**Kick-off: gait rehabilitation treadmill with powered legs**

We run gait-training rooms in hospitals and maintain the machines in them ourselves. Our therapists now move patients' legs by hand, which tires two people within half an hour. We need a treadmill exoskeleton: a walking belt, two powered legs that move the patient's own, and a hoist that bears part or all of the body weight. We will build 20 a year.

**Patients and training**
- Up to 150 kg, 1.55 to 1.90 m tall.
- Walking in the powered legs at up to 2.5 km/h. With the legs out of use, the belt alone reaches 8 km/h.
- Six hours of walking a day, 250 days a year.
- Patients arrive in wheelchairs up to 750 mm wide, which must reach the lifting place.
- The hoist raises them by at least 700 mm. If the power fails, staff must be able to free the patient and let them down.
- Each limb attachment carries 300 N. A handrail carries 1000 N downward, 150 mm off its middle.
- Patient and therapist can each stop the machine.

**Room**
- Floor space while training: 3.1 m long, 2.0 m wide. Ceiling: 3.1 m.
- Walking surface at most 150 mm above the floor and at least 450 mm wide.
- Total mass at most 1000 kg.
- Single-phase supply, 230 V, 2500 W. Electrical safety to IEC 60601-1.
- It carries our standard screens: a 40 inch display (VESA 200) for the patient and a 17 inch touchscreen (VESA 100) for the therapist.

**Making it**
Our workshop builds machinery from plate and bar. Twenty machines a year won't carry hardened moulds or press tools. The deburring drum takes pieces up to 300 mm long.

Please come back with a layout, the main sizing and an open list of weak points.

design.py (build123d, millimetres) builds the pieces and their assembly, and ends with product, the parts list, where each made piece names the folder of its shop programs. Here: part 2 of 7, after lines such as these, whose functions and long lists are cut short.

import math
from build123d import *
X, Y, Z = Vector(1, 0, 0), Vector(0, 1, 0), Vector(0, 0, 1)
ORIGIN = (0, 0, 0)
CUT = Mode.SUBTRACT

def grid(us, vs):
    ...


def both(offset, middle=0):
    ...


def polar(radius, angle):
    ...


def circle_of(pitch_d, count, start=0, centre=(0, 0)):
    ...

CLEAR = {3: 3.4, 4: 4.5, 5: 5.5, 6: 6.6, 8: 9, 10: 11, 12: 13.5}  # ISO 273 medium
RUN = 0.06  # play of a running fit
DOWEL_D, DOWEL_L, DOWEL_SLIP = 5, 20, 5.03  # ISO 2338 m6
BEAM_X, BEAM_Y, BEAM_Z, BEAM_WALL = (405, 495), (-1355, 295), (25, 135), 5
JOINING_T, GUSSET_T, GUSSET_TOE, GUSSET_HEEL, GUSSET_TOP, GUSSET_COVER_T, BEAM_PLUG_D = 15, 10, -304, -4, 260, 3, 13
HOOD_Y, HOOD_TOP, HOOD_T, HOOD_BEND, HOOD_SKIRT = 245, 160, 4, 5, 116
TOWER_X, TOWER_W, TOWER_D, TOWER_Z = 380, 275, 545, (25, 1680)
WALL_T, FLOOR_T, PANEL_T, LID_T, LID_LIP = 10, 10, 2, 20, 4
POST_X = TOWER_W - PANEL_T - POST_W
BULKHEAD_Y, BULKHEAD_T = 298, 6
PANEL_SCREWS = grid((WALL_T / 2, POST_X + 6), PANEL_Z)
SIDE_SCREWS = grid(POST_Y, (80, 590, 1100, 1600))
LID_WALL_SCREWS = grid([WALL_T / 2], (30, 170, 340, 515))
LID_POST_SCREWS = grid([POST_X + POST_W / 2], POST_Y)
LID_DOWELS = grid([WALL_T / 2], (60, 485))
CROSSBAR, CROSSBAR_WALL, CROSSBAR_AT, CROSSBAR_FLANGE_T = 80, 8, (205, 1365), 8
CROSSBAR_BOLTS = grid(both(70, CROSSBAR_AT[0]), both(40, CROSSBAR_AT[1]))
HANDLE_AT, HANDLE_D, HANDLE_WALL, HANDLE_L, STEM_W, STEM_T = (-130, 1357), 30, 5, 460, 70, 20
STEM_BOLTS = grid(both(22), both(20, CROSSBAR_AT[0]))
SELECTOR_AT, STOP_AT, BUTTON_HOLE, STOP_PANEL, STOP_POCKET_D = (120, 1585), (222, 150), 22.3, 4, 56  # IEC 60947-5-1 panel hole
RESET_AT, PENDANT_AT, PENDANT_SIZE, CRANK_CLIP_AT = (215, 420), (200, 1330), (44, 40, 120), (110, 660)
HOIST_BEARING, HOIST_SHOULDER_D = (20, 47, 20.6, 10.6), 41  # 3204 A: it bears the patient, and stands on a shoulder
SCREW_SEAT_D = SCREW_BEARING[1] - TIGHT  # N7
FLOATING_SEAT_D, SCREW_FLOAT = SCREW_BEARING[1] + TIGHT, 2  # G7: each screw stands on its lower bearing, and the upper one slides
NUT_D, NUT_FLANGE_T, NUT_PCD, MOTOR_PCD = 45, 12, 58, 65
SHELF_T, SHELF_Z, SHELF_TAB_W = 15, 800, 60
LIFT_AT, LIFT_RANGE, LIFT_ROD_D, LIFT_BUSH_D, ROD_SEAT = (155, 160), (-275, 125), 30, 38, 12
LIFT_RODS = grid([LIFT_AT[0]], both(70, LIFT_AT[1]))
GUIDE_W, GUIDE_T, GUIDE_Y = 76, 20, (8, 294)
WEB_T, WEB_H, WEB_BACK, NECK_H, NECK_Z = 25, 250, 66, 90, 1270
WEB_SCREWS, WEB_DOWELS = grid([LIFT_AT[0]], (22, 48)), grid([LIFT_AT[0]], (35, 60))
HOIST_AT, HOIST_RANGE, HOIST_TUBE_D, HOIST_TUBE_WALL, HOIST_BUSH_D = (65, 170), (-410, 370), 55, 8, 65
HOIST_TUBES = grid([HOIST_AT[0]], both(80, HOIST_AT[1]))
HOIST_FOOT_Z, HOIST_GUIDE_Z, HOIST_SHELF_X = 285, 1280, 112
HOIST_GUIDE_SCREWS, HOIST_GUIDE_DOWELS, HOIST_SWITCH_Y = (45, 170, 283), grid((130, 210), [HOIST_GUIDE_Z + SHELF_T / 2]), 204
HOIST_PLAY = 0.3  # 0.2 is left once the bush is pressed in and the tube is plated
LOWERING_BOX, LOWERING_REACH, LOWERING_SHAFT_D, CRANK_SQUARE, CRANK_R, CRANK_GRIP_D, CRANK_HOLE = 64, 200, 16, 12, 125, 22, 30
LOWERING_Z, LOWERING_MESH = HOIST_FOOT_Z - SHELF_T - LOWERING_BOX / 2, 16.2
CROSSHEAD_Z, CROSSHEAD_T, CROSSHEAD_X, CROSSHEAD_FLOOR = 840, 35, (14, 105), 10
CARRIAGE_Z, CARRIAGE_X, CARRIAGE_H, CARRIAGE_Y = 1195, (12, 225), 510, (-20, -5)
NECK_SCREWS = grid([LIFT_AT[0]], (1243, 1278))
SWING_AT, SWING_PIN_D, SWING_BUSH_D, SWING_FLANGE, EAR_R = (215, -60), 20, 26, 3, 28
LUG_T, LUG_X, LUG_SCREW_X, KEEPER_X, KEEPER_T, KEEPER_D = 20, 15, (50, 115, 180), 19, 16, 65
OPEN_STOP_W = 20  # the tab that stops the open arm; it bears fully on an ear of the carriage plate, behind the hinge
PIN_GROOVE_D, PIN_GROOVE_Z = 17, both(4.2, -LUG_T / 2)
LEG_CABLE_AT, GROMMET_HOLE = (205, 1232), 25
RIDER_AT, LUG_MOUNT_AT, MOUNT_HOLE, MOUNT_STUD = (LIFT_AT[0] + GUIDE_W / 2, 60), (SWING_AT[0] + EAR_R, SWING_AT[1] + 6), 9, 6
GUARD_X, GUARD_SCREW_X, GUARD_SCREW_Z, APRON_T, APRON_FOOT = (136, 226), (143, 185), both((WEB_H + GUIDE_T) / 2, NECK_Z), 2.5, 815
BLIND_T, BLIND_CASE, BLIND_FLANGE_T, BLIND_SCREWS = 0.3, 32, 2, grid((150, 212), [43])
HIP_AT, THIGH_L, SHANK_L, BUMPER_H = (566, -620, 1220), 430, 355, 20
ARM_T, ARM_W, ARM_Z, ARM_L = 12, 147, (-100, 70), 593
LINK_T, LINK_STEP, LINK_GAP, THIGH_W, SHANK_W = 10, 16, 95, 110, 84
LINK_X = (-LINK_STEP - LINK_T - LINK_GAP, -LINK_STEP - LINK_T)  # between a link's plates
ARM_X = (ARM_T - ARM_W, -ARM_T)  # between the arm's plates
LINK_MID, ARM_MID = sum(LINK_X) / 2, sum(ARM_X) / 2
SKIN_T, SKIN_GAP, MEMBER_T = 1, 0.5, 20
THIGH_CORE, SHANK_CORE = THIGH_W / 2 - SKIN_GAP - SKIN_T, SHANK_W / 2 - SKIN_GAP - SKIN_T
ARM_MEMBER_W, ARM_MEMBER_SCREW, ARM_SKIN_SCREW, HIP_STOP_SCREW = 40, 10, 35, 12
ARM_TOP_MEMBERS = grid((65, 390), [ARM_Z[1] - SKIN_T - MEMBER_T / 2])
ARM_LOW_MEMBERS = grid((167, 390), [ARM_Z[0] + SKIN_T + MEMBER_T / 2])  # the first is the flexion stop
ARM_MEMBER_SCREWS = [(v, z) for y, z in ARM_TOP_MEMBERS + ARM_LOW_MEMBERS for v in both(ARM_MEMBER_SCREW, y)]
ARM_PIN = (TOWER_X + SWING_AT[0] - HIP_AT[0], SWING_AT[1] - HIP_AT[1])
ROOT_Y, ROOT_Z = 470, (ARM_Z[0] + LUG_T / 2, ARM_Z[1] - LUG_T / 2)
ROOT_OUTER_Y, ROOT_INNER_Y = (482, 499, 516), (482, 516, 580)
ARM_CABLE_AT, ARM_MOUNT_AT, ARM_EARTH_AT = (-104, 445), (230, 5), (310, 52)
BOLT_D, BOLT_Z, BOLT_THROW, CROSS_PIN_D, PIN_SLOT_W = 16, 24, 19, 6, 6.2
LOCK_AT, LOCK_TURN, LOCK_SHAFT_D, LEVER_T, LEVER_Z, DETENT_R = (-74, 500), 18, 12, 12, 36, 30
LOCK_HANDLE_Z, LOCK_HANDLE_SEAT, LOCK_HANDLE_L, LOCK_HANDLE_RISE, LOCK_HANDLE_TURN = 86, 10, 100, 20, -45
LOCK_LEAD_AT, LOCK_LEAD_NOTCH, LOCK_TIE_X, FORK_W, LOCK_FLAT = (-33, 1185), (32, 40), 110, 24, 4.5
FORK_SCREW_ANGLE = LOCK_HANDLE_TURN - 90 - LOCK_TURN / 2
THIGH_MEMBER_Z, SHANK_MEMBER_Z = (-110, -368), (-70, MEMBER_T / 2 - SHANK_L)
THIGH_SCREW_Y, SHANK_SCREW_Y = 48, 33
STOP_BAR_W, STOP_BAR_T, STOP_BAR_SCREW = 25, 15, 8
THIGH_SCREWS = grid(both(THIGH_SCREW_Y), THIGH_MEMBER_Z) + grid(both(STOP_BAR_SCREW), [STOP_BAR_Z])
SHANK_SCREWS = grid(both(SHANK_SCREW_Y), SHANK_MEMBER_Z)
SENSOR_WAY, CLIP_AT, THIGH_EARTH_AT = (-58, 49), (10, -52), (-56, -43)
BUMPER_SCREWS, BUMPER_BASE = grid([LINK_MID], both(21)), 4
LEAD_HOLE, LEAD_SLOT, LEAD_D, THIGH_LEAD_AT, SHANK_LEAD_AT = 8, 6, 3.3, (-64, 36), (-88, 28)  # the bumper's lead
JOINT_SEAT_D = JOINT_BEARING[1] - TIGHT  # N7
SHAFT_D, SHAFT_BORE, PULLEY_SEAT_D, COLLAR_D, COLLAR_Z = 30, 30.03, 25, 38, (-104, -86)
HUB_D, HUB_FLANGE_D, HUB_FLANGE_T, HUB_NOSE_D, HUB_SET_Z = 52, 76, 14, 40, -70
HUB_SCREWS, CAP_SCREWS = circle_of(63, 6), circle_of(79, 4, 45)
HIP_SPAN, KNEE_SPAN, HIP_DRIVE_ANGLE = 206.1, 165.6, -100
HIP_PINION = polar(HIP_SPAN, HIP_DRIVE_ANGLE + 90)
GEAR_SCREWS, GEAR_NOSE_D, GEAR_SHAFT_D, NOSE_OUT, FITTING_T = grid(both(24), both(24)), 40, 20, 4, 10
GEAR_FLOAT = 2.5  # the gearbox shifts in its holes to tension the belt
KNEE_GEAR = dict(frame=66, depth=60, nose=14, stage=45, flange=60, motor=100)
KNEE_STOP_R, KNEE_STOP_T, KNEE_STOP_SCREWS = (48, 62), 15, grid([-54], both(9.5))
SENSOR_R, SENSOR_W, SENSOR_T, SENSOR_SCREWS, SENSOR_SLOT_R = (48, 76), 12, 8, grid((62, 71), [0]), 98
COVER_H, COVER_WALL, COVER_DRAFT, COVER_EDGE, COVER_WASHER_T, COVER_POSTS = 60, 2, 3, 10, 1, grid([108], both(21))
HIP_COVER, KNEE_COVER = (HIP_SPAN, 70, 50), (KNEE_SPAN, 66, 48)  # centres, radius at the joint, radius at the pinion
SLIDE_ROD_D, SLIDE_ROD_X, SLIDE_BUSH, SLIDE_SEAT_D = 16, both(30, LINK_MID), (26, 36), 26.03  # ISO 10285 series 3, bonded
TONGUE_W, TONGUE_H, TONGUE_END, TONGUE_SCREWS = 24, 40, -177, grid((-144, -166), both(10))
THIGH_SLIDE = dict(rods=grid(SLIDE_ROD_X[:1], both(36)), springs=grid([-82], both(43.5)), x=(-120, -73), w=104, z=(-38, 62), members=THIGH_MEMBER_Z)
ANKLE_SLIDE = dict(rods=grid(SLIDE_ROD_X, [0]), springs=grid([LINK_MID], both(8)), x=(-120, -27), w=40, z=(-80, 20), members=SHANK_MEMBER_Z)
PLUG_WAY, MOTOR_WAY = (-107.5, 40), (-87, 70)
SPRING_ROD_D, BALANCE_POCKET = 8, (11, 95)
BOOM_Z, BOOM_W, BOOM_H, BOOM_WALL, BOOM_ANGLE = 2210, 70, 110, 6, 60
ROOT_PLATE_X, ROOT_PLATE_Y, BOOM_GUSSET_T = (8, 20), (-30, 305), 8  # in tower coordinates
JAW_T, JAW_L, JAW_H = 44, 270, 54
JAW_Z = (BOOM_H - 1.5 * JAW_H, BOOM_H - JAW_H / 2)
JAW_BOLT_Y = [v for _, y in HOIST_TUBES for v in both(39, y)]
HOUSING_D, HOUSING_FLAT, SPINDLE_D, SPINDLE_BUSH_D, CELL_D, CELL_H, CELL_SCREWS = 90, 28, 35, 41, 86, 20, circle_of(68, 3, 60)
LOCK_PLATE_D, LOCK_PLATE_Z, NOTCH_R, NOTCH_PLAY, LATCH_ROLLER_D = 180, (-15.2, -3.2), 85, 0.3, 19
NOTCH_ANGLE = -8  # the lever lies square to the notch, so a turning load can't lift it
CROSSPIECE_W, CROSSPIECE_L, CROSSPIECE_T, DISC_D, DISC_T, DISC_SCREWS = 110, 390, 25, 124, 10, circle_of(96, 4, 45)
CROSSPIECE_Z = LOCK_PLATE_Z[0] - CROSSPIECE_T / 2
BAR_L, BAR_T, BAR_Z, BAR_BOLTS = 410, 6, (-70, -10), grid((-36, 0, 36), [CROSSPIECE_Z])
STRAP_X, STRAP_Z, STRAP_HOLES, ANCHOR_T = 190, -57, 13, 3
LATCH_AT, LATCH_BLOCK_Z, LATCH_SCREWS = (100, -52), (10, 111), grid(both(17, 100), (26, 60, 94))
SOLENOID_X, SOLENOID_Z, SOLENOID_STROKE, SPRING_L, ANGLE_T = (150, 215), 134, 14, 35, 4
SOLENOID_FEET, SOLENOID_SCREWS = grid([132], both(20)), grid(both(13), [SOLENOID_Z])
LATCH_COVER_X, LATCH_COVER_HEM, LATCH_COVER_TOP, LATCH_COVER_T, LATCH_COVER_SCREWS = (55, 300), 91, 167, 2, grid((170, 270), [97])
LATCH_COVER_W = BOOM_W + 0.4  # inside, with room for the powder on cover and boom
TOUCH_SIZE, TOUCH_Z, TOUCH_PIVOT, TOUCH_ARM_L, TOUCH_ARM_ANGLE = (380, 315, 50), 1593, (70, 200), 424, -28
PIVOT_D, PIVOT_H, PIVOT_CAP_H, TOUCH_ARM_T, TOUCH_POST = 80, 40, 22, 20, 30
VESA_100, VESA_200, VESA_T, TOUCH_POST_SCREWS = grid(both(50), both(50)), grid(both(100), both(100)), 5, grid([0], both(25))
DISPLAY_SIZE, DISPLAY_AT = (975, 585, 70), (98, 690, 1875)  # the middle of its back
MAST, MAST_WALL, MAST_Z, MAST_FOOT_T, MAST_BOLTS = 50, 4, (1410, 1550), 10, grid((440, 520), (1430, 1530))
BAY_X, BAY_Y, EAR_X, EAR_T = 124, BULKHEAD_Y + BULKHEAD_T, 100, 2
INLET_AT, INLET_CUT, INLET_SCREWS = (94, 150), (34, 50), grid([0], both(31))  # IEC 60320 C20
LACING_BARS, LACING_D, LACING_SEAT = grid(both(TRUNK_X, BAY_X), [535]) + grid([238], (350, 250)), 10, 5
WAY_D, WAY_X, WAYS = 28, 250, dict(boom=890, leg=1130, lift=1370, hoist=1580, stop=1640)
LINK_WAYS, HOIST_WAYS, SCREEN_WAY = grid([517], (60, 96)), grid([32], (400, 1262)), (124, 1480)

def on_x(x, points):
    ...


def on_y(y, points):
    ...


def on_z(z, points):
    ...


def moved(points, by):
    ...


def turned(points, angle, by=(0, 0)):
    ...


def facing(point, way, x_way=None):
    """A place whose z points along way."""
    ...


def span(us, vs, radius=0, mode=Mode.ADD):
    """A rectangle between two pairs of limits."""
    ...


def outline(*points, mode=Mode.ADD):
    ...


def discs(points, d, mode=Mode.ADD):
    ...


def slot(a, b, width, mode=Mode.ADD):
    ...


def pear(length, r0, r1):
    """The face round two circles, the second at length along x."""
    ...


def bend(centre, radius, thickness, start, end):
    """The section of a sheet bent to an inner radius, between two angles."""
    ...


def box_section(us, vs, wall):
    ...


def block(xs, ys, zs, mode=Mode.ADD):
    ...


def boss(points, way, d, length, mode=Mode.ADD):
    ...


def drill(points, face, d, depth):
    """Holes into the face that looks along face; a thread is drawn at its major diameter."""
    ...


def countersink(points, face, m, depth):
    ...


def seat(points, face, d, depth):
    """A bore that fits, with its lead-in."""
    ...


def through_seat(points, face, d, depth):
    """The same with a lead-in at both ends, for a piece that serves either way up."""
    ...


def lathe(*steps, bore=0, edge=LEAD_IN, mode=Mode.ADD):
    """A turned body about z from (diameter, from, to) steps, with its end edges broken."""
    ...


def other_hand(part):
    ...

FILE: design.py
def tower_lid():
    with BuildPart() as lid:
        with BuildSketch():
            span((-LID_LIP, TOWER_W), (-LID_LIP, TOWER_D + LID_LIP), 3)
        extrude(amount=LID_T)
        countersink(on_z(LID_T, LID_WALL_SCREWS + LID_POST_SCREWS), Z, 6, LID_T)
        drill(on_z(0, LID_DOWELS), -Z, DOWEL_D, LID_T)
        seat(on_z(0, [LIFT_AT]), -Z, FLOATING_SEAT_D, ROD_SEAT + 1)
        seat(on_z(0, LIFT_RODS), -Z, LIFT_ROD_D + RUN, ROD_SEAT + 1)
        drill(on_z(0, [STOP_AT]), -Z, STOP_POCKET_D, LID_T - STOP_PANEL)
        drill(on_z(0, [STOP_AT]), -Z, BUTTON_HOLE, LID_T)
        drill(on_z(0, LACING_BARS), -Z, LACING_D + 0.3, LACING_SEAT)
        drill(on_z(0, BLIND_SCREWS), -Z, 4, 11)
    return lid.part


def make_right_tower_lid():
    with BuildPart() as lid:
        add(tower_lid())
        seat(on_z(0, HOIST_TUBES), -Z, HOIST_BUSH_D, LID_T)
        drill(on_z(0, [RESET_AT]), -Z, STOP_POCKET_D, LID_T - STOP_PANEL)
        drill(on_z(0, [RESET_AT]), -Z, BUTTON_HOLE, LID_T)
    return lid.part


def make_left_tower_lid():
    with BuildPart() as lid:
        add(tower_lid())
        drill(on_z(0, [TOUCH_PIVOT]), -Z, 12, LID_T)
    return other_hand(lid.part)


def make_front_panel():
    with BuildPart() as panel:
        with BuildSketch(Plane.XZ.offset(-PANEL_T)):
            span((0, POST_X + 12), (TOWER_Z[0], TOWER_Z[1] - 1))
            span((0, BEAM_X[1] + GUSSET_T + 2 - TOWER_X), (0, GUSSET_TOP + 2), mode=CUT)
            span((LIFT_AT[0] - WEB_T / 2 - 3, LEG_CABLE_AT[0] + 16), both(CARRIAGE_H / 2 - 2, CARRIAGE_Z), 3, CUT)
            discs([SELECTOR_AT], BUTTON_HOLE, CUT)
            discs(PANEL_SCREWS, CLEAR[4], CUT)
        extrude(amount=PANEL_T)
    return panel.part


def make_rear_panel_left():
    with BuildPart() as panel:
        with BuildSketch(Plane.XZ):
            span((0, TOWER_W), (TOWER_Z[0], TOWER_Z[1] - 1))
            span((0, WALL_T + 1), (0, HOOD_TOP + 1), mode=CUT)
            discs(PANEL_SCREWS, CLEAR[4], CUT)
            discs([SCREEN_WAY], WAY_D, CUT)
            for z in [*range(220, 340, 15), *range(1540, 1660, 15)]:  # vents
                slot((70, z), (205, z), 5, CUT)
        extrude(amount=PANEL_T)
    return panel.part


def make_rear_panel_right():
    with BuildPart() as panel:
        add(make_rear_panel_left())
        with BuildSketch(Plane.XZ):
            span(both(INLET_CUT[0] / 2, INLET_AT[0]), both(INLET_CUT[1] / 2, INLET_AT[1]))
        extrude(amount=PANEL_T, mode=CUT)
        drill(on_y(0, moved(INLET_SCREWS, INLET_AT) + [CRANK_CLIP_AT]), Y, CLEAR[4], PANEL_T)
    return panel.part


def make_side_panel():
    with BuildPart() as panel:
        with BuildSketch(Plane.YZ):
            span((PANEL_T, TOWER_D - PANEL_T - 0.5), (TOWER_Z[0], TOWER_Z[1] - 1))
            discs(SIDE_SCREWS, CLEAR[4], CUT)
        extrude(amount=PANEL_T)
    return panel.part


def make_hoist_side_panel():
    with BuildPart() as panel:
        add(make_side_panel())
        drill([(0, HOIST_AT[1], LOWERING_Z)], -X, CRANK_HOLE, PANEL_T)  # the crank goes in here
    return panel.part


def make_switch_plate():
    with BuildPart() as plate:
        with BuildSketch():
            span(both(72), (-58, 26), 6)
            Circle(BUTTON_HOLE / 2, mode=CUT)
        extrude(amount=PANEL_T)
    return plate.part


def make_crossbar():
    half = TOWER_X - CROSSBAR_FLANGE_T
    with BuildPart() as bar:
        with BuildSketch(Plane.YZ.offset(-half)):
            box_section(both(CROSSBAR / 2), both(CROSSBAR / 2), CROSSBAR_WALL)
        extrude(amount=2 * half)
        drill(on_z(-CROSSBAR / 2, moved(STEM_BOLTS, (0, -CROSSBAR_AT[0]))), -Z, 8, CROSSBAR_WALL)
    return bar.part


def make_crossbar_flange():
    with BuildPart() as flange:
        with BuildSketch(Plane.YZ):
            span(both(90, CROSSBAR_AT[0]), both(56, CROSSBAR_AT[1]), 8)
            discs(CROSSBAR_BOLTS, CLEAR[8], CUT)
        extrude(amount=CROSSBAR_FLANGE_T)
    return flange.part


STEM_Z = CROSSBAR_AT[1] - CROSSBAR / 2
HANDLE_SCREWS = grid(both(22), [0])


def make_handlebar_stem():
    with BuildPart() as stem:
        with BuildSketch(Plane.XY.offset(-STEM_T)):
            span(both(STEM_W / 2), (HANDLE_AT[0] - 22, CROSSBAR_AT[0] + CROSSBAR / 2), 5)
        extrude(amount=STEM_T)
        drill(on_z(0, STEM_BOLTS + moved(HANDLE_SCREWS, (0, HANDLE_AT[0]))), Z, CLEAR[8], STEM_T)
    return stem.part


def make_handlebar_block():
    low = STEM_Z - HANDLE_AT[1]
    with BuildPart() as holder:
        with BuildSketch(Plane.YZ.offset(-30)):
            span(both(22), (low, 0))
            Circle(22)
        extrude(amount=60)
        seat([(30, 0, 0)], X, HANDLE_D + 0.2, 60)
        drill(on_z(low, HANDLE_SCREWS), -Z, 8, 14)
        drill([(0, 22, 0)], Y, 6, 22)
    return holder.part


def make_handlebar():
    with BuildPart() as bar:
        lathe((HANDLE_D, -HANDLE_L / 2, HANDLE_L / 2), bore=HANDLE_D - 2 * HANDLE_WALL, edge=0)
    return bar.part


# ================================================================ leg lift and carriage
def make_lift_rod():
    with BuildPart() as rod:
        boss([ORIGIN], Z, LIFT_ROD_D, TOWER_Z[1] + ROD_SEAT - SHELF_Z)
        drill([ORIGIN], -Z, 10, 26)
    return rod.part


def make_carriage_web():
    with BuildPart() as web:
        with BuildSketch(Plane.YZ.offset(-WEB_T / 2)):
            span((GUIDE_Y[0], WEB_BACK), both(WEB_H / 2))
            span((CARRIAGE_Y[1], WEB_BACK), both(NECK_H / 2))
        extrude(amount=WEB_T)
        for way in (1, -1):
            drill([(0, y, way * WEB_H / 2) for _, y in WEB_SCREWS], Z * way, 10, 22)
            drill([(0, y, way * WEB_H / 2) for _, y in WEB_DOWELS], Z * way, DOWEL_D, DOWEL_L / 2 + 2)
        drill([(0, CARRIAGE_Y[1], z - NECK_Z) for _, z in NECK_SCREWS], -Y, 12, 32)
    return web.part


def make_carriage_guide():
    with BuildPart() as guide:
        with BuildSketch():
            span(both(GUIDE_W / 2, LIFT_AT[0]), GUIDE_Y, 3)
        extrude(amount=GUIDE_T)
        through_seat(on_z(GUIDE_T, LIFT_RODS), Z, LIFT_BUSH_D, GUIDE_T)
        drill(on_y(GUIDE_Y[0], grid(GUARD_SCREW_X, [GUIDE_T / 2])), -Y, 4, 11)
        drill(on_z(GUIDE_T, [LIFT_AT]), Z, NUT_D + 1, GUIDE_T)
        drill(on_z(GUIDE_T, circle_of(NUT_PCD, 4, 45, LIFT_AT)), Z, 6, GUIDE_T)
        drill(on_z(GUIDE_T, WEB_SCREWS), Z, CLEAR[10], GUIDE_T)
        drill(on_z(GUIDE_T, WEB_DOWELS), Z, DOWEL_SLIP, GUIDE_T)
        drill([(*RIDER_AT, GUIDE_T / 2)], X, 4, MOUNT_HOLE)
    return guide.part


def make_slot_apron():
    with BuildPart() as apron:
        with BuildSketch(Plane.XZ.offset(-GUIDE_Y[0])):
            span(GUARD_X, (APRON_FOOT, GUARD_SCREW_Z[0] + GUIDE_T / 2), 4)
            discs(grid(GUARD_SCREW_X, GUARD_SCREW_Z[:1]), CLEAR[4], CUT)
        extrude(amount=APRON_T)
    return apron.part


LUG_Z = (HIP_AT[2] + ARM_Z[0] - SWING_FLANGE - LUG_T / 2, HIP_AT[2] + ARM_Z[1] + SWING_FLANGE + 0.5 + LUG_T / 2)
KEEPER_Z = (LUG_Z[0] + LUG_T / 2 + 1, LUG_Z[1] - LUG_T / 2 - 1.5)
KEEPER_SCREWS = grid([KEEPER_X + KEEPER_T / 2], (1150, 1270))
LUG_SCREWS = grid(LUG_SCREW_X, LUG_Z)
# The lock switch looks at the bolt's tip through the keeper, so it reports only an arm that is shut and bolted
LOCK_SWITCH = facing((KEEPER_X - SENSOR_T, SWING_AT[1], HIP_AT[2] + BOLT_Z + SENSOR_R[0] + 3), X, -Z)
LOCK_SWITCH_SCREWS = [(LOCK_SWITCH * Pos(point)).position for point in SENSOR_SCREWS]


def make_right_carriage_plate():
    front, back = CARRIAGE_Y
    with BuildPart() as plate:
        with BuildSketch(Plane.XZ.offset(-back)):
            span(CARRIAGE_X, both(CARRIAGE_H / 2, CARRIAGE_Z), 4)
            for lug, root in zip(LUG_Z, ROOT_Z):
                span(both(EAR_R, SWING_AT[0]), both(LUG_T + SWING_FLANGE / 2, (lug + HIP_AT[2] + root) / 2), 4)
            discs([LEG_CABLE_AT], GROMMET_HOLE, CUT)
        extrude(amount=back - front)
        countersink(on_y(front, NECK_SCREWS), -Y, 12, back - front)
        countersink(on_y(back, LUG_SCREWS), Y, 8, back - front)
        drill(on_y(front, KEEPER_SCREWS), -Y, 8, back - front)
    return plate.part


def make_left_carriage_plate():
    return other_hand(make_right_carriage_plate())


def make_hinge_lug():
    x, y = SWING_AT
    with BuildPart() as lug:
        with BuildSketch(Plane.XY.offset(-LUG_T / 2)) as plan:
            span((LUG_X, x + EAR_R), (y - EAR_R, CARRIAGE_Y[0]))
            fillet(plan.vertices().group_by(Axis.X)[-1], EAR_R - 6)
        extrude(amount=LUG_T)
        drill([(x, y, LUG_T / 2)], Z, SWING_PIN_D, LUG_T)
        drill([(x, y - EAR_R, 0)], -Y, 8, EAR_R)
        drill([(*LUG_MOUNT_AT, 0)], X, 4, MOUNT_HOLE)
        drill(on_y(CARRIAGE_Y[0], grid(LUG_SCREW_X, [0])), Y, 8, 21)
    return lug.part


def make_lock_keeper():
    with BuildPart() as keeper:
        block((KEEPER_X, KEEPER_X + KEEPER_T), (CARRIAGE_Y[0] - KEEPER_D, CARRIAGE_Y[0]), KEEPER_Z)
        through_seat([(KEEPER_X, SWING_AT[1], HIP_AT[2] + BOLT_Z)], -X, BOLT_D + 0.5, KEEPER_T)
        drill(on_y(CARRIAGE_Y[0], KEEPER_SCREWS), Y, CLEAR[8], KEEPER_D)
        drill([(KEEPER_X, *LOCK_LEAD_AT)], -X, 18, KEEPER_T)
        drill(LOCK_SWITCH_SCREWS, -X, 3, SENSOR_T + KEEPER_T)
    return keeper.part


def make_hinge_pin():
    with BuildPart() as pin:
        lathe((SWING_PIN_D - 0.03, -2 * LUG_T - SWING_FLANGE, 0), (28, 0, 4), edge=1)
        lathe((28, *PIN_GROOVE_Z), bore=PIN_GROOVE_D, edge=0, mode=CUT)  # the set screw's tip lies here
    return pin.part


# ================================================================ hoist
def make_hoist_foot():
    with BuildPart() as shelf:
        block((WALL_T, HOIST_SHELF_X), (110, BULKHEAD_Y), (-SHELF_T, 0))
        block(both(SHELF_TAB_W / 2, HOIST_AT[0]), (BULKHEAD_Y, BAY_Y - 1), (-SHELF_T, 0))
        seat(on_z(0, [HOIST_AT]), Z, SCREW_SEAT_D, HOIST_BEARING[2] - HOIST_BEARING[3])
        drill(on_z(0, [HOIST_AT]), Z, HOIST_SHOULDER_D, SHELF_T)
        drill(on_z(0, circle_of(MOTOR_PCD, 4, 45, HOIST_AT)), Z, CLEAR[6], SHELF_T)
    return shelf.part


def make_hoist_guide():
    with BuildPart() as guide:
        block((WALL_T, HOIST_SHELF_X), (30, BULKHEAD_Y - 8), (0, SHELF_T))
        seat(on_z(0, [HOIST_AT]), -Z, FLOATING_SEAT_D, SHELF_T)
        seat(on_z(0, HOIST_TUBES), -Z, HOIST_BUSH_D, SHELF_T)
        drill(on_z(0, circle_of(MOTOR_PCD, 4, 45, HOIST_AT)), -Z, CLEAR[6], SHELF_T)
        drill(on_x(WALL_T, grid(HOIST_GUIDE_SCREWS, [SHELF_T / 2])), -X, 8, 25)
        drill(on_x(WALL_T, moved(HOIST_GUIDE_DOWELS, (0, -HOIST_GUIDE_Z))), -X, DOWEL_D, DOWEL_L / 2 + 2)
    return guide.part


def make_hoist_bush():
    with BuildPart() as bush:
        lathe((HOIST_BUSH_D + 0.05, -30, 0), (74, 0, 5), bore=HOIST_TUBE_D + HOIST_PLAY, edge=1)
    return bush.part


TUBE_SCREW_Z = (CROSSHEAD_T - CROSSHEAD_FLOOR) / 2


def make_crosshead():
    with BuildPart() as head:
        with BuildSketch():
            span(CROSSHEAD_X, both(120, HOIST_AT[1]), 10)
        extrude(amount=CROSSHEAD_T)
        seat(on_z(CROSSHEAD_T, HOIST_TUBES), Z, HOIST_TUBE_D + 0.1, CROSSHEAD_T - CROSSHEAD_FLOOR)
        drill(on_z(CROSSHEAD_T, HOIST_TUBES), Z, GROMMET_HOLE, CROSSHEAD_T)
        drill(on_z(CROSSHEAD_T, [HOIST_AT]), Z, NUT_D + 1, CROSSHEAD_T)
        drill(on_z(0, circle_of(NUT_PCD, 4, 45, HOIST_AT)), -Z, 6, 18)
        for x, y in HOIST_TUBES:
            drill([(CROSSHEAD_X[1], y, CROSSHEAD_FLOOR + TUBE_SCREW_Z)], X, CLEAR[8], CROSSHEAD_X[1] - x)
    return head.part


def make_hoist_tube():
    with BuildPart() as tube:
        lathe((HOIST_TUBE_D, 0, BOOM_Z + BOOM_H - CROSSHEAD_Z - CROSSHEAD_FLOOR), bore=HOIST_TUBE_D - 2 * HOIST_TUBE_WALL, edge=0)
        drill([(HOIST_TUBE_D / 2, 0, TUBE_SCREW_Z)], X, 8, HOIST_TUBE_D / 2)
    return tube.part


def make_boom_clamp():
    with BuildPart() as clamp:
        with BuildSketch(Plane.XY.offset(-JAW_H / 2)):
            span((1, 1 + JAW_T), both(JAW_L / 2))
            discs([(0, y - HOIST_AT[1]) for _, y in HOIST_TUBES], HOIST_TUBE_D, CUT)
        extrude(amount=JAW_H)
        drill([(1 + JAW_T, y - HOIST_AT[1], 0) for y in JAW_BOLT_Y], X, CLEAR[10], JAW_T)
    return clamp.part


BOOM_L = (TOWER_X + ROOT_PLATE_X[0]) / math.cos(math.radians(BOOM_ANGLE))
SWIVEL_IN_TOWER = (-TOWER_X, HIP_AT[1])


def make_boom():
    with BuildPart() as boom:
        with BuildSketch(Plane.YZ.offset(HOUSING_FLAT)):
            box_section(both(BOOM_W / 2), (0, BOOM_H), BOOM_WALL)
        extrude(amount=BOOM_L + BOOM_W)
        split(bisect_by=Plane((BOOM_L, 0, 0), z_dir=(*polar(1, -BOOM_ANGLE), 0)), keep=Keep.BOTTOM)
        drill(on_y(-BOOM_W / 2, LATCH_SCREWS), -Y, 6, BOOM_WALL)
        drill(on_z(BOOM_H, SOLENOID_FEET), Z, 5, BOOM_WALL)
        for way in (1, -1):
            drill(on_y(way * BOOM_W / 2, LATCH_COVER_SCREWS), Y * way, 4, BOOM_WALL)
    return boom.part


def make_boom_root_plate():
    with BuildPart() as plate:
        block(ROOT_PLATE_X, ROOT_PLATE_Y, (0, BOOM_H))
        drill(on_x(ROOT_PLATE_X[1], grid(JAW_BOLT_Y, JAW_Z)), X, 10, ROOT_PLATE_X[1] - ROOT_PLATE_X[0])
    return plate.part


def make_lower_boom_gusset():
    near, far = turned(grid([BOOM_L - 170], both(BOOM_W / 2 - 8)), BOOM_ANGLE, SWIVEL_IN_TOWER)
    with BuildPart() as gusset:
        with BuildSketch():
            outline(far, near, *grid(ROOT_PLATE_X[1:], ROOT_PLATE_Y), (ROOT_PLATE_X[0] - 8, ROOT_PLATE_Y[1]))
        extrude(amount=BOOM_GUSSET_T)
    return gusset.part


BOOM_WELD_AT, BOOM_WELD_D = moved([polar(BOOM_L - 50, BOOM_ANGLE)], SWIVEL_IN_TOWER)[0], 28


def make_upper_boom_gusset():
    with BuildPart() as gusset:
        add(make_lower_boom_gusset())
        block((ROOT_PLATE_X[1], HOIST_AT[0] + 1 + JAW_T), both(JAW_L / 2, HOIST_AT[1]), (0, BOOM_GUSSET_T))  # rests on the tubes
        drill(on_z(0, HOIST_TUBES[1:]), -Z, GROMMET_HOLE, BOOM_GUSSET_T)
        drill(on_z(0, [BOOM_WELD_AT]), -Z, BOOM_WELD_D, BOOM_GUSSET_T)  # welded to the boom round this hole too
    return gusset.part


def make_swivel_housing():
    with BuildPart() as housing:
        lathe((HOUSING_D, 0, BOOM_H), bore=SPINDLE_BUSH_D)
        block((HOUSING_FLAT, HOUSING_D), both(HOUSING_D), (0, BOOM_H), CUT)
        drill(on_z(BOOM_H, CELL_SCREWS), Z, 6, 15)
    return housing.part


DISC_Z = LOCK_PLATE_Z[0] - CROSSPIECE_T - DISC_T
THRUST_D, THRUST_H, SPINDLE_NUT_H, SPINDLE_RELIEF_D = 52, 12, 8, 32.6  # 51107
SPINDLE_THREAD_Z = (BOOM_H + CELL_H + THRUST_H, BOOM_H + CELL_H + THRUST_H + 19)  # M35x1.5 for two KM7 nuts


def make_swivel_spindle():
    start, end = SPINDLE_THREAD_Z
    with BuildPart() as spindle:
        lathe((48, DISC_Z - 8, DISC_Z), (SPINDLE_D, DISC_Z, start - 3), (SPINDLE_RELIEF_D, start - 3, start), (SPINDLE_D, start, end), edge=1)
    return spindle.part


def make_swivel_disc():
    with BuildPart() as disc:
        with BuildSketch():
            Circle(DISC_D / 2)
            Circle(SPINDLE_D / 2 + 0.15, mode=CUT)
            discs(DISC_SCREWS, CLEAR[8], CUT)
        extrude(amount=DISC_T)
    return disc.part


def make_swivel_lock_plate():
    with BuildPart() as plate:
        with BuildSketch(Plane.XY.offset(LOCK_PLATE_Z[0])):
            Circle(LOCK_PLATE_D / 2)
            Circle(SPINDLE_D / 2 + 0.5, mode=CUT)
            for angle in range(NOTCH_ANGLE, 360 + NOTCH_ANGLE, 90):
                slot(polar(NOTCH_R + NOTCH_PLAY, angle), polar(LOCK_PLATE_D, angle), LATCH_ROLLER_D + 2 * NOTCH_PLAY, CUT)
        extrude(amount=LOCK_PLATE_Z[1] - LOCK_PLATE_Z[0])
        drill(on_z(LOCK_PLATE_Z[0], DISC_SCREWS), -Z, 8, LOCK_PLATE_Z[1] - LOCK_PLATE_Z[0])
    return plate.part


def make_hanger_crosspiece():
    with BuildPart() as cross:
        Box(CROSSPIECE_W, CROSSPIECE_L, CROSSPIECE_T)
        seat([(0, 0, -CROSSPIECE_T / 2)], -Z, SPINDLE_D + 0.03, CROSSPIECE_T)
        drill(on_z(CROSSPIECE_T / 2, DISC_SCREWS), Z, CLEAR[8], CROSSPIECE_T)
        for way in (1, -1):
            drill([(x, way * CROSSPIECE_L / 2, 0) for x, _ in BAR_BOLTS], Y * way, 8, 24)
    return cross.part


def make_hanger_bar():
    (low, top), half = BAR_Z, BAR_L / 2
    with BuildPart() as bar:
        with BuildSketch(Plane.XZ.offset(-BAR_T)) as face:
            outline((-half, low), (half, low), (half, top - 16), (half - 90, top), (90 - half, top), (-half, top - 16))
            fillet(face.vertices(), 6)
            discs(BAR_BOLTS, CLEAR[8], CUT)
            discs([(STRAP_X * (2 * k / (STRAP_HOLES - 1) - 1), STRAP_Z) for k in range(STRAP_HOLES)], CLEAR[8], CUT)
        extrude(amount=BAR_T)
    return bar.part


def make_hanger_clamp_plate():
    with BuildPart() as plate:
        with BuildSketch(Plane.XZ.offset(-BAR_T)):
            span(both(CROSSPIECE_W / 2), both(14, CROSSPIECE_Z), 2)
            discs(BAR_BOLTS, CLEAR[8], CUT)
        extrude(amount=BAR_T)
    return plate.part


def make_hanger_rod():
    half = CROSSPIECE_L / 2 - ANCHOR_T
    with BuildPart() as rod:
        Cylinder(7, 2 * half)
        for way in (1, -1):
            drill([(0, 0, way * half)], Z * way, 8, 22)
    return rod.part


LATCH_BLOCK_T, ROLLER_LEVER_Z = 30, LATCH_BLOCK_Z[0] - LEVER_T - 0.2
LATCH_ROLLER = moved([polar(NOTCH_R, NOTCH_ANGLE - BOOM_ANGLE)], (-LATCH_AT[0], -LATCH_AT[1]))[0]


def make_latch_block():
    with BuildPart() as bearing:
        block(both(25, LATCH_AT[0]), (-BOOM_W / 2 - LATCH_BLOCK_T, -BOOM_W / 2), LATCH_BLOCK_Z)
        seat(on_z(LATCH_BLOCK_Z[1], [LATCH_AT]), Z, LOCK_SHAFT_D, LATCH_BLOCK_Z[1] - LATCH_BLOCK_Z[0])
        drill(on_y(-BOOM_W / 2, LATCH_SCREWS), Y, CLEAR[6], LATCH_BLOCK_T)
    return bearing.part


def make_latch_shaft():
    with BuildPart() as shaft:
        lathe((LOCK_SHAFT_D - RUN, LATCH_BLOCK_Z[0] - LEVER_T - 1, LATCH_BLOCK_Z[1] + LEVER_T + 1))
    return shaft.part


def lever_hub(angle):
    """The bore of a lever along +x, and its set screw."""
    through_seat([(0, 0, LEVER_T)], Z, LOCK_SHAFT_D, LEVER_T)
    drill([(*polar(18, angle), LEVER_T / 2)], Vector(polar(1, angle)), 6, 18)


def make_roller_lever():
    reach = math.hypot(*LATCH_ROLLER)
    with BuildPart() as lever:
        with BuildSketch():
            span((-14, reach + 11), both(11), 6)
        extrude(amount=LEVER_T)
        lever_hub(180)
        drill([(reach, 0, 0)], -Z, 8, LEVER_T)
    return lever.part


def make_fork_lever():
    with BuildPart() as lever:
        with BuildSketch():
            span((-14, 68), both(FORK_W / 2), 5)
            slot((48, 0), (80, 0), PIN_SLOT_W, CUT)
        extrude(amount=LEVER_T)
        lever_hub(FORK_SCREW_ANGLE)
        drill(on_z(LEVER_T, [polar(DETENT_R, angle) for angle in both(LOCK_TURN / 2)]), Z, 3.5, LEVER_T)  # detent notches
    return lever.part


def make_solenoid_bracket():
    x = SOLENOID_X[0]
    with BuildPart() as angle:
        block((x - 30, x), both(28), (BOOM_H, BOOM_H + ANGLE_T))
        block((x - ANGLE_T, x), both(28), (BOOM_H, BOOM_H + 45))
        drill(on_z(BOOM_H, SOLENOID_FEET), -Z, CLEAR[5], ANGLE_T)
        drill(on_x(x, SOLENOID_SCREWS), X, CLEAR[4], ANGLE_T)
        drill([(x, 0, SOLENOID_Z)], X, 14, ANGLE_T)
    return angle.part


def make_latch_spring():
    with BuildPart() as spring:
        lathe((16, 0, SPRING_L), bore=13.6, edge=0)
    return spring.part

def make_latch_cover():
    radius, half = 2, LATCH_COVER_W / 2
    level = LATCH_COVER_TOP - LATCH_COVER_T - radius
    with BuildPart() as cover:
        with BuildSketch(Plane.YZ.offset(LATCH_COVER_X[0])):
            span(both(half - radius), (LATCH_COVER_TOP - LATCH_COVER_T, LATCH_COVER_TOP))
            for way, start in ((1, 0), (-1, 90)):
                bend((way * (half - radius), level), radius, LATCH_COVER_T, start, start + 90)
                span((way * half, way * (half + LATCH_COVER_T)), (LATCH_COVER_HEM, level))
        extrude(amount=LATCH_COVER_X[1] - LATCH_COVER_X[0])
        block((0, LATCH_AT[0] + 28), (-BOOM_W, 0), (0, SOLENOID_Z - 6), CUT)
        drill(on_y(BOOM_W, LATCH_COVER_SCREWS), Y, CLEAR[4], 2 * BOOM_W)
    return cover.part


# ================================================================ screen brackets
def make_pivot_base():
    with BuildPart() as base:
        lathe((PIVOT_D - 2, 0, PIVOT_H), edge=1)
        drill([ORIGIN], -Z, CLEAR[12], PIVOT_H)
    return base.part


def make_pivot_cap():
    with BuildPart() as cap:
        lathe((PIVOT_D - 2, 0, PIVOT_CAP_H), edge=2)
        drill([ORIGIN], -Z, CLEAR[12], PIVOT_CAP_H)
        drill([(0, 0, PIVOT_CAP_H)], Z, 22, 12)
    return cap.part


def make_touchscreen_arm():
    ends = [(0, 0), (TOUCH_ARM_L, 0)]
    with BuildPart() as arm:
        with BuildSketch():
            span((0, TOUCH_ARM_L), both(24))
            discs(ends, PIVOT_D)
        extrude(amount=TOUCH_ARM_T)
        drill(on_z(0, ends), -Z, CLEAR[12], TOUCH_ARM_T)
    return arm.part


TOUCH_ARM_Z = TOWER_Z[1] + LID_T + PIVOT_H


def make_touchscreen_post():
    top = TOUCH_ARM_Z - TOUCH_Z
    with BuildPart() as post:
        block(both(20), both(TOUCH_POST / 2), (-45, top))
        drill([(0, 0, top)], Z, 12, 28)
        drill(on_y(-TOUCH_POST / 2, TOUCH_POST_SCREWS), -Y, 6, 20)
    return post.part


def make_touchscreen_plate():
    with BuildPart() as plate:
        with BuildSketch():
            span(both(60), both(60), 8)
            discs(VESA_100, CLEAR[4], CUT)  # VESA MIS-D 100
        extrude(amount=VESA_T)
        countersink(on_z(VESA_T, TOUCH_POST_SCREWS), Z, 6, VESA_T)
    return plate.part


MAST_Y = (DISPLAY_AT[1] + VESA_T, DISPLAY_AT[1] + VESA_T + MAST)


def make_display_foot():
    with BuildPart() as foot:
        with BuildSketch(Plane.YZ):
            span((MAST_BOLTS[0][0] - 20, MAST_Y[1] + 10), MAST_Z, 8)
            discs(MAST_BOLTS, CLEAR[8], CUT)
        extrude(amount=MAST_FOOT_T)
    return foot.part


def make_display_post():
    with BuildPart() as post:
        with BuildSketch():
            box_section((0, MAST), (0, MAST), MAST_WALL)
        extrude(amount=DISPLAY_AT[2] + MAST / 2 - MAST_Z[0])
    return post.part


def make_display_arm():
    with BuildPart() as arm:
        with BuildSketch(Plane.YZ):
            box_section((0, MAST), both(MAST / 2), MAST_WALL)
        extrude(amount=TOWER_X)
    return arm.part


def make_display_plate():
    with BuildPart() as plate:
        with BuildSketch():
            span(both(115), both(115), 10)
            discs(VESA_200, CLEAR[6], CUT)  # VESA MIS-F 200
        extrude(amount=VESA_T)
    return plate.part


# ================================================================ support arm
def side_view(points, drive_angle=0, centre=(0, 0)):
    """Points round a joint's shaft, as y and z on its plate."""
    return turned(points, drive_angle + 90, centre)


def drive_holes(x, thickness, centre, pinion, drive_angle):
    """What an outer plate needs for its joint: bearing seat, gearbox, cap, sensor, cable slot and cover posts."""
    seat(on_x(x, [centre]), X, JOINT_SEAT_D, thickness)
    drill(on_x(x, [pinion]), X, GEAR_NOSE_D + GEAR_FLOAT, thickness)
    drill(on_x(x, moved(GEAR_SCREWS, pinion)), X, 6 + GEAR_FLOAT, thickness)
    drill(on_x(x, side_view(CAP_SCREWS, 0, centre) + side_view(COVER_POSTS, drive_angle, centre)), X, 5, thickness)
    drill(on_x(x, side_view(SENSOR_SCREWS, drive_angle, centre)), X, 3, thickness)
    with BuildSketch(Plane.YZ.offset(x)) as way:
        slot(*side_view(grid(both(9, SENSOR_SLOT_R), [0]), drive_angle, centre), 14)
    extrude(way.sketch, amount=-thickness, mode=CUT)


def arm_blank(x):
    low, top = ARM_Z
    drop = -low - top
    with BuildPart() as plate:
        with BuildSketch(Plane.YZ.offset(x)):
            slot((0, 0), (drop, -drop), 2 * top)
            outline((0, top), (drop, low), (ARM_L, low), (ARM_L, top))
            span(both(LOCK_LEAD_NOTCH[0], ARM_L), both(LOCK_LEAD_NOTCH[1] / 2, LOCK_LEAD_AT[1] - HIP_AT[2]), 6, CUT)
        extrude(amount=ARM_T)
        drill([(x, ARM_PIN[1], BOLT_Z)], -X, BOLT_D, ARM_T)
    return plate.part


def make_right_arm_outer_plate():
    with BuildPart() as plate:
        add(arm_blank(-ARM_T))
        for z in ROOT_Z:  # the hinge plates' ears pass here
            block((-ARM_T, 0), (ARM_PIN[1] - EAR_R - 1, ARM_L), both(LUG_T / 2 + 0.5, z), CUT)
        drive_holes(0, ARM_T, (0, 0), HIP_PINION, HIP_DRIVE_ANGLE)
        countersink(on_x(0, ARM_MEMBER_SCREWS + grid(ROOT_OUTER_Y, ROOT_Z)), X, 6, ARM_T)
    return plate.part


def make_left_arm_outer_plate():
    return other_hand(make_right_arm_outer_plate())


def make_right_arm_inner_plate():
    with BuildPart() as plate:
        add(arm_blank(-ARM_W))
        seat([(-ARM_W, 0, 0)], -X, JOINT_SEAT_D, ARM_T)
        drill(on_x(-ARM_W, CAP_SCREWS), -X, 5, ARM_T)
        drill(on_x(ARM_X[0], [ARM_MOUNT_AT]), X, 4, MOUNT_HOLE)
        drill(on_x(ARM_X[0], [ARM_EARTH_AT]), X, 5, MOUNT_HOLE)
        countersink(on_x(-ARM_W, ARM_MEMBER_SCREWS + grid(ROOT_INNER_Y, ROOT_Z)), -X, 6, ARM_T)
    return plate.part


def make_left_arm_inner_plate():
    return other_hand(make_right_arm_inner_plate())


def make_arm_cross_member():
    half = ARM_W / 2 - ARM_T
    with BuildPart() as member:
        Box(2 * half, ARM_MEMBER_W, MEMBER_T)
        for way in (1, -1):
            drill(on_x(way * half, grid(both(ARM_MEMBER_SCREW), [0])), X * way, 6, 18)
        drill(on_z(MEMBER_T / 2, grid(both(ARM_SKIN_SCREW), [0])), Z, 4, 12)
        drill(on_z(MEMBER_T / 2, grid(both(HIP_STOP_SCREW), [0])), Z, 8, MEMBER_T)
    return member.part


def make_hip_stop_block():
    with BuildPart() as stop:
        block(both(22.5), (-33, 15), (-12, 0))
        drill(on_z(0, grid(both(HIP_STOP_SCREW), [0])), Z, CLEAR[8], 12)
    return stop.part


DETENT_AT = (LOCK_AT[0], LOCK_AT[1] + DETENT_R)
PIN_SLOT = grid(both(BOLT_THROW / 2 + 1, LOCK_AT[0]), [ARM_PIN[1]])
LOCK_STOPS = [turned([(58, way * (FORK_W + CROSS_PIN_D) / 2)], 90 + way * LOCK_TURN / 2, LOCK_AT)[0] for way in (1, -1)]


def make_arm_hinge_plate():
    (x, y), top = ARM_PIN, LUG_T / 2
    reach = CARRIAGE_Y[0] - SWING_AT[1]
    with BuildPart() as plate:
        with BuildSketch(Plane.XY.offset(-top)):
            span(ARM_X, (ROOT_Y, ARM_L))
            slot((ARM_MID, y), ARM_PIN, 2 * EAR_R)
            span((ARM_X[0], ARM_X[0] + 30), (y, y + reach))  # meets the carriage when shut
            span((x, x + reach), (y - OPEN_STOP_W, y))  # meets it when open
        extrude(amount=LUG_T)
        with BuildSketch(Plane.XY.offset(-top)):
            slot(*PIN_SLOT, PIN_SLOT_W)
        extrude(amount=LUG_T, mode=CUT)
        drill(on_z(top, [ARM_PIN]), Z, SWING_BUSH_D, LUG_T)
        drill(on_z(top, [LOCK_AT]), Z, LOCK_SHAFT_D, LUG_T)
        drill(on_z(top, [DETENT_AT]), Z, 8, LUG_T)
        drill(on_z(top, LOCK_STOPS), Z, CROSS_PIN_D, LUG_T)
        drill(on_x(ARM_X[1], grid(ROOT_OUTER_Y, [0])), X, 6, 18)
        drill(on_x(ARM_X[0], grid(ROOT_INNER_Y, [0])), -X, 6, 18)
    return plate.part


def make_lock_bolt():
    with BuildPart() as bolt:
        lathe((BOLT_D - RUN, -ARM_W - BOLT_THROW, 0), edge=1.5)
        drill([(BOLT_D / 2, 0, LOCK_AT[0] - BOLT_THROW / 2)], X, CROSS_PIN_D, BOLT_D)
    return bolt.part


LOCK_HANDLE_WAY = Vector(polar(1, LOCK_HANDLE_RISE)[0], 0, polar(1, LOCK_HANDLE_RISE)[1])


def make_lock_shaft():
    with BuildPart() as shaft:
        lathe((LOCK_SHAFT_D - RUN, LEVER_Z - 2, ARM_Z[1]), (26, ARM_Z[1], LOCK_HANDLE_Z + 16), edge=1)
        spot_face = Vector(0, 0, LOCK_HANDLE_Z) + LOCK_HANDLE_WAY * LOCK_HANDLE_SEAT
        boss([spot_face], LOCK_HANDLE_WAY, 15, 10, CUT)
        drill([spot_face], LOCK_HANDLE_WAY, 12, 18)
        block((LOCK_FLAT, LOCK_SHAFT_D), both(LOCK_SHAFT_D), (0, LEVER_Z + LEVER_T), CUT)
    return shaft.part


ARM_SKIN_X = (ARM_X[0] + SKIN_GAP, ARM_X[1] - SKIN_GAP)
LINK_SKIN_X = (LINK_X[0] + SKIN_GAP, LINK_X[1] - SKIN_GAP)
ARM_TOP_SCREWS = grid(both(ARM_SKIN_SCREW, ARM_MID), [y for y, _ in ARM_TOP_MEMBERS])
ARM_LOW_SCREWS = grid(both(ARM_SKIN_SCREW, ARM_MID), [y for y, _ in ARM_LOW_MEMBERS])


def make_arm_top_skin():
    top = ARM_Z[1]
    with BuildPart() as skin:
        with BuildSketch(Plane.YZ.offset(ARM_SKIN_X[0])):
            span((0, ROOT_Y - SKIN_GAP), (top - SKIN_T, top))
            bend((0, 0), top - SKIN_T, SKIN_T, 90, 160)
        extrude(amount=ARM_SKIN_X[1] - ARM_SKIN_X[0])
        drill(on_z(top, ARM_TOP_SCREWS), Z, CLEAR[4], SKIN_T)
    return skin.part


def make_arm_bottom_skin():
    with BuildPart() as skin:
        with BuildSketch():
            span(ARM_SKIN_X, (ARM_LOW_MEMBERS[0][0] - 16, ROOT_Y - SKIN_GAP))
            discs(ARM_LOW_SCREWS, CLEAR[4], CUT)
            discs([ARM_CABLE_AT], GROMMET_HOLE, CUT)
        extrude(amount=SKIN_T)
    return skin.part


# ================================================================ thigh and shank
KNEE_CENTRE, KNEE_PINION = (0, -THIGH_L), (0, KNEE_SPAN - THIGH_L)
SET_SCREW_L = 20


def hub_holes(screws):
    seat([(-LINK_STEP, 0, 0)], X, HUB_NOSE_D, LINK_T)
    countersink(on_x(-LINK_STEP, HUB_SCREWS), X, 6, LINK_T)
    countersink(on_x(-LINK_STEP, screws), X, 5, LINK_T)


def slide_travel(slide):
    """The lowest and highest place of a carriage's tongue."""
    upper, lower = slide["members"]
    return lower + MEMBER_T / 2 - slide["z"][0], upper - MEMBER_T / 2 - slide["z"][1]


def inner_plate_holes(width, screws, slide):
    x, (low, high) = LINK_X[0] - LINK_T, slide_travel(slide)
    seat([(x, 0, 0)], -X, SHAFT_BORE, LINK_T)
    drill([(x + LINK_T / 2, 0, width / 2)], Z, 6, width / 2)
    countersink(on_x(x, screws), -X, 5, LINK_T)
    with BuildSketch(Plane.YZ.offset(x)) as way:
        span(both(TONGUE_W / 2 + 1), (low - TONGUE_H / 2 - 25, high + TONGUE_H / 2 + 25), 10)  # a finger's room stays at each end
    extrude(way.sketch, amount=LINK_T, mode=CUT)


def make_thigh_outer_plate():
    with BuildPart() as plate:
        with BuildSketch(Plane.YZ.offset(LINK_X[1])):
            slot((0, 0), KNEE_CENTRE, THIGH_W)
            add(Pos(KNEE_CENTRE) * Rot(0, 0, 90) * pear(*KNEE_COVER))
        extrude(amount=LINK_T)
        hub_holes(THIGH_SCREWS)
        drive_holes(-LINK_STEP, LINK_T, KNEE_CENTRE, KNEE_PINION, 0)
        countersink(on_x(LINK_X[1], side_view(KNEE_STOP_SCREWS, 0, KNEE_CENTRE)), -X, 8, LINK_T)
    return plate.part


def make_thigh_inner_plate():
    with BuildPart() as plate:
        with BuildSketch(Plane.YZ.offset(LINK_X[0] - LINK_T)):
            slot((0, 0), KNEE_CENTRE, THIGH_W)
        extrude(amount=LINK_T)
        inner_plate_holes(THIGH_W, THIGH_SCREWS, THIGH_SLIDE)
        seat(on_x(LINK_X[0] - LINK_T, [KNEE_CENTRE]), -X, JOINT_SEAT_D, LINK_T)
        drill(on_x(LINK_X[0], grid(both(CLIP_AT[0]), CLIP_AT[1:])), X, 4, LINK_T)
    return plate.part


def shank_blank(x):
    with BuildPart() as plate:
        with BuildSketch(Plane.YZ.offset(x)) as face:
            span(both(SHANK_W / 2), (-SHANK_L, 0))
            fillet(face.vertices().group_by(Axis.Y)[0], 2)
            Circle(SHANK_W / 2)
        extrude(amount=LINK_T)
    return plate.part


def make_shank_outer_plate():
    with BuildPart() as plate:
        add(shank_blank(LINK_X[1]))
        hub_holes(SHANK_SCREWS)
    return plate.part


def make_shank_inner_plate():
    with BuildPart() as plate:
        add(shank_blank(LINK_X[0] - LINK_T))
        inner_plate_holes(SHANK_W, SHANK_SCREWS, ANKLE_SLIDE)
    return plate.part


def rod_member(half_width, screw_y, slide, lead=None):
    """A cross member that carries the cuff's guide rods."""
    with BuildPart() as member:
        block(LINK_X, both(half_width), both(MEMBER_T / 2))
        through_seat(on_z(MEMBER_T / 2, slide["rods"]), Z, SLIDE_ROD_D, MEMBER_T)
        drill(on_z(MEMBER_T / 2, slide["springs"]), Z, SPRING_ROD_D + 0.1, MEMBER_T)
        for x, y in slide["rods"]:
            drill([(LINK_X[x > LINK_MID], y, 0)], X if x > LINK_MID else -X, 5, SLIDE_ROD_X[0] - LINK_X[0])
        for x, way in zip(LINK_X, (-1, 1)):
            drill(on_x(x, grid(both(screw_y), [0])), X * way, 5, 14)
            drill([(LINK_MID, way * half_width, 0)], Y * way, 4, 11)
        if lead:
            with BuildSketch(Plane.XY.offset(-MEMBER_T / 2)):  # the lead is laid in from the edge
                discs(grid(lead[:1], both(lead[1])), LEAD_HOLE)
                for y in both(lead[1] + half_width / 2):
                    span(both(LEAD_SLOT / 2, lead[0]), both(half_width / 2, y))
            extrude(amount=MEMBER_T, mode=CUT)
    return member.part


def make_thigh_lower_member():
    return rod_member(THIGH_CORE, THIGH_SCREW_Y, THIGH_SLIDE, THIGH_LEAD_AT)


def make_thigh_upper_member():
    with BuildPart() as member:
        add(rod_member(THIGH_CORE, THIGH_SCREW_Y, THIGH_SLIDE))
        with BuildSketch(Plane.XY.offset(-MEMBER_T / 2)):
            span((LINK_X[1] - KNEE_GEAR["depth"] - 2, 0), both(KNEE_GEAR["flange"] / 2 + 2), 5)
            span((PLUG_WAY[0], 0), both(PLUG_WAY[1] / 2), 11)
            span(both(6, SENSOR_WAY[0]), (SENSOR_WAY[1] - 4, THIGH_W), 4.5)  # the leads of knee sensor and bumper pass here
        extrude(amount=MEMBER_T, mode=CUT)
        drill(on_z(MEMBER_T / 2, [THIGH_EARTH_AT]), Z, 5, MEMBER_T)
    return member.part


def make_shank_upper_member():
    return rod_member(SHANK_CORE, SHANK_SCREW_Y, ANKLE_SLIDE, SHANK_LEAD_AT)


def make_shank_lower_member():
    with BuildPart() as member:
        add(make_shank_upper_member())
        drill(on_z(MEMBER_T / 2, BUMPER_SCREWS), Z, 5, MEMBER_T)
    return member.part


def make_thigh_stop_bar():
    with BuildPart() as bar:
        Box(LINK_GAP, STOP_BAR_W, STOP_BAR_T)
        for way in (1, -1):
            drill(on_x(way * LINK_GAP / 2, grid(both(STOP_BAR_SCREW), [0])), X * way, 5, 14)
    return bar.part


def make_thigh_rear_skin():
    with BuildPart() as skin:
        with BuildSketch(Plane.YZ.offset(LINK_SKIN_X[0])):
            span((-THIGH_CORE - SKIN_T, -THIGH_CORE), (30 - THIGH_L, 0))
            bend((0, 0), THIGH_CORE, SKIN_T, 110, 180)
        extrude(amount=LINK_SKIN_X[1] - LINK_SKIN_X[0])
        drill(on_y(-THIGH_CORE, grid([LINK_MID], THIGH_MEMBER_Z)), Y, CLEAR[4], SKIN_T)
    return skin.part


def front_skin(zs, member_z):
    with BuildPart() as skin:
        with BuildSketch(Plane.XZ.offset(-SKIN_T)):
            span(LINK_SKIN_X, zs)
            discs(grid([LINK_MID], member_z), CLEAR[4], CUT)
        extrude(amount=SKIN_T)
    return skin.part


def make_thigh_front_skin():
    return front_skin((-THIGH_L, THIGH_MEMBER_Z[0] + MEMBER_T / 2), THIGH_MEMBER_Z)


SHANK_SKIN_TOP = -48


def make_shank_front_skin():
    return front_skin((-SHANK_L, SHANK_SKIN_TOP), SHANK_MEMBER_Z)


def make_shank_rear_skin():
    with BuildPart() as skin:
        with BuildSketch(Plane.YZ.offset(LINK_SKIN_X[0])):
            span((-SHANK_CORE - SKIN_T, -SHANK_CORE), (-SHANK_L, 0))
            bend((0, 0), SHANK_CORE, SKIN_T, 115, 180)  # closes the back of the knee
        extrude(amount=LINK_SKIN_X[1] - LINK_SKIN_X[0])
        for x in LINK_X:
            block(both(LINK_STEP + 2, x), both(SHANK_W), (SHANK_SKIN_TOP, SHANK_W), CUT)
        drill(on_y(-SHANK_CORE, grid([LINK_MID], SHANK_MEMBER_Z)), Y, CLEAR[4], SKIN_T)
    return skin.part
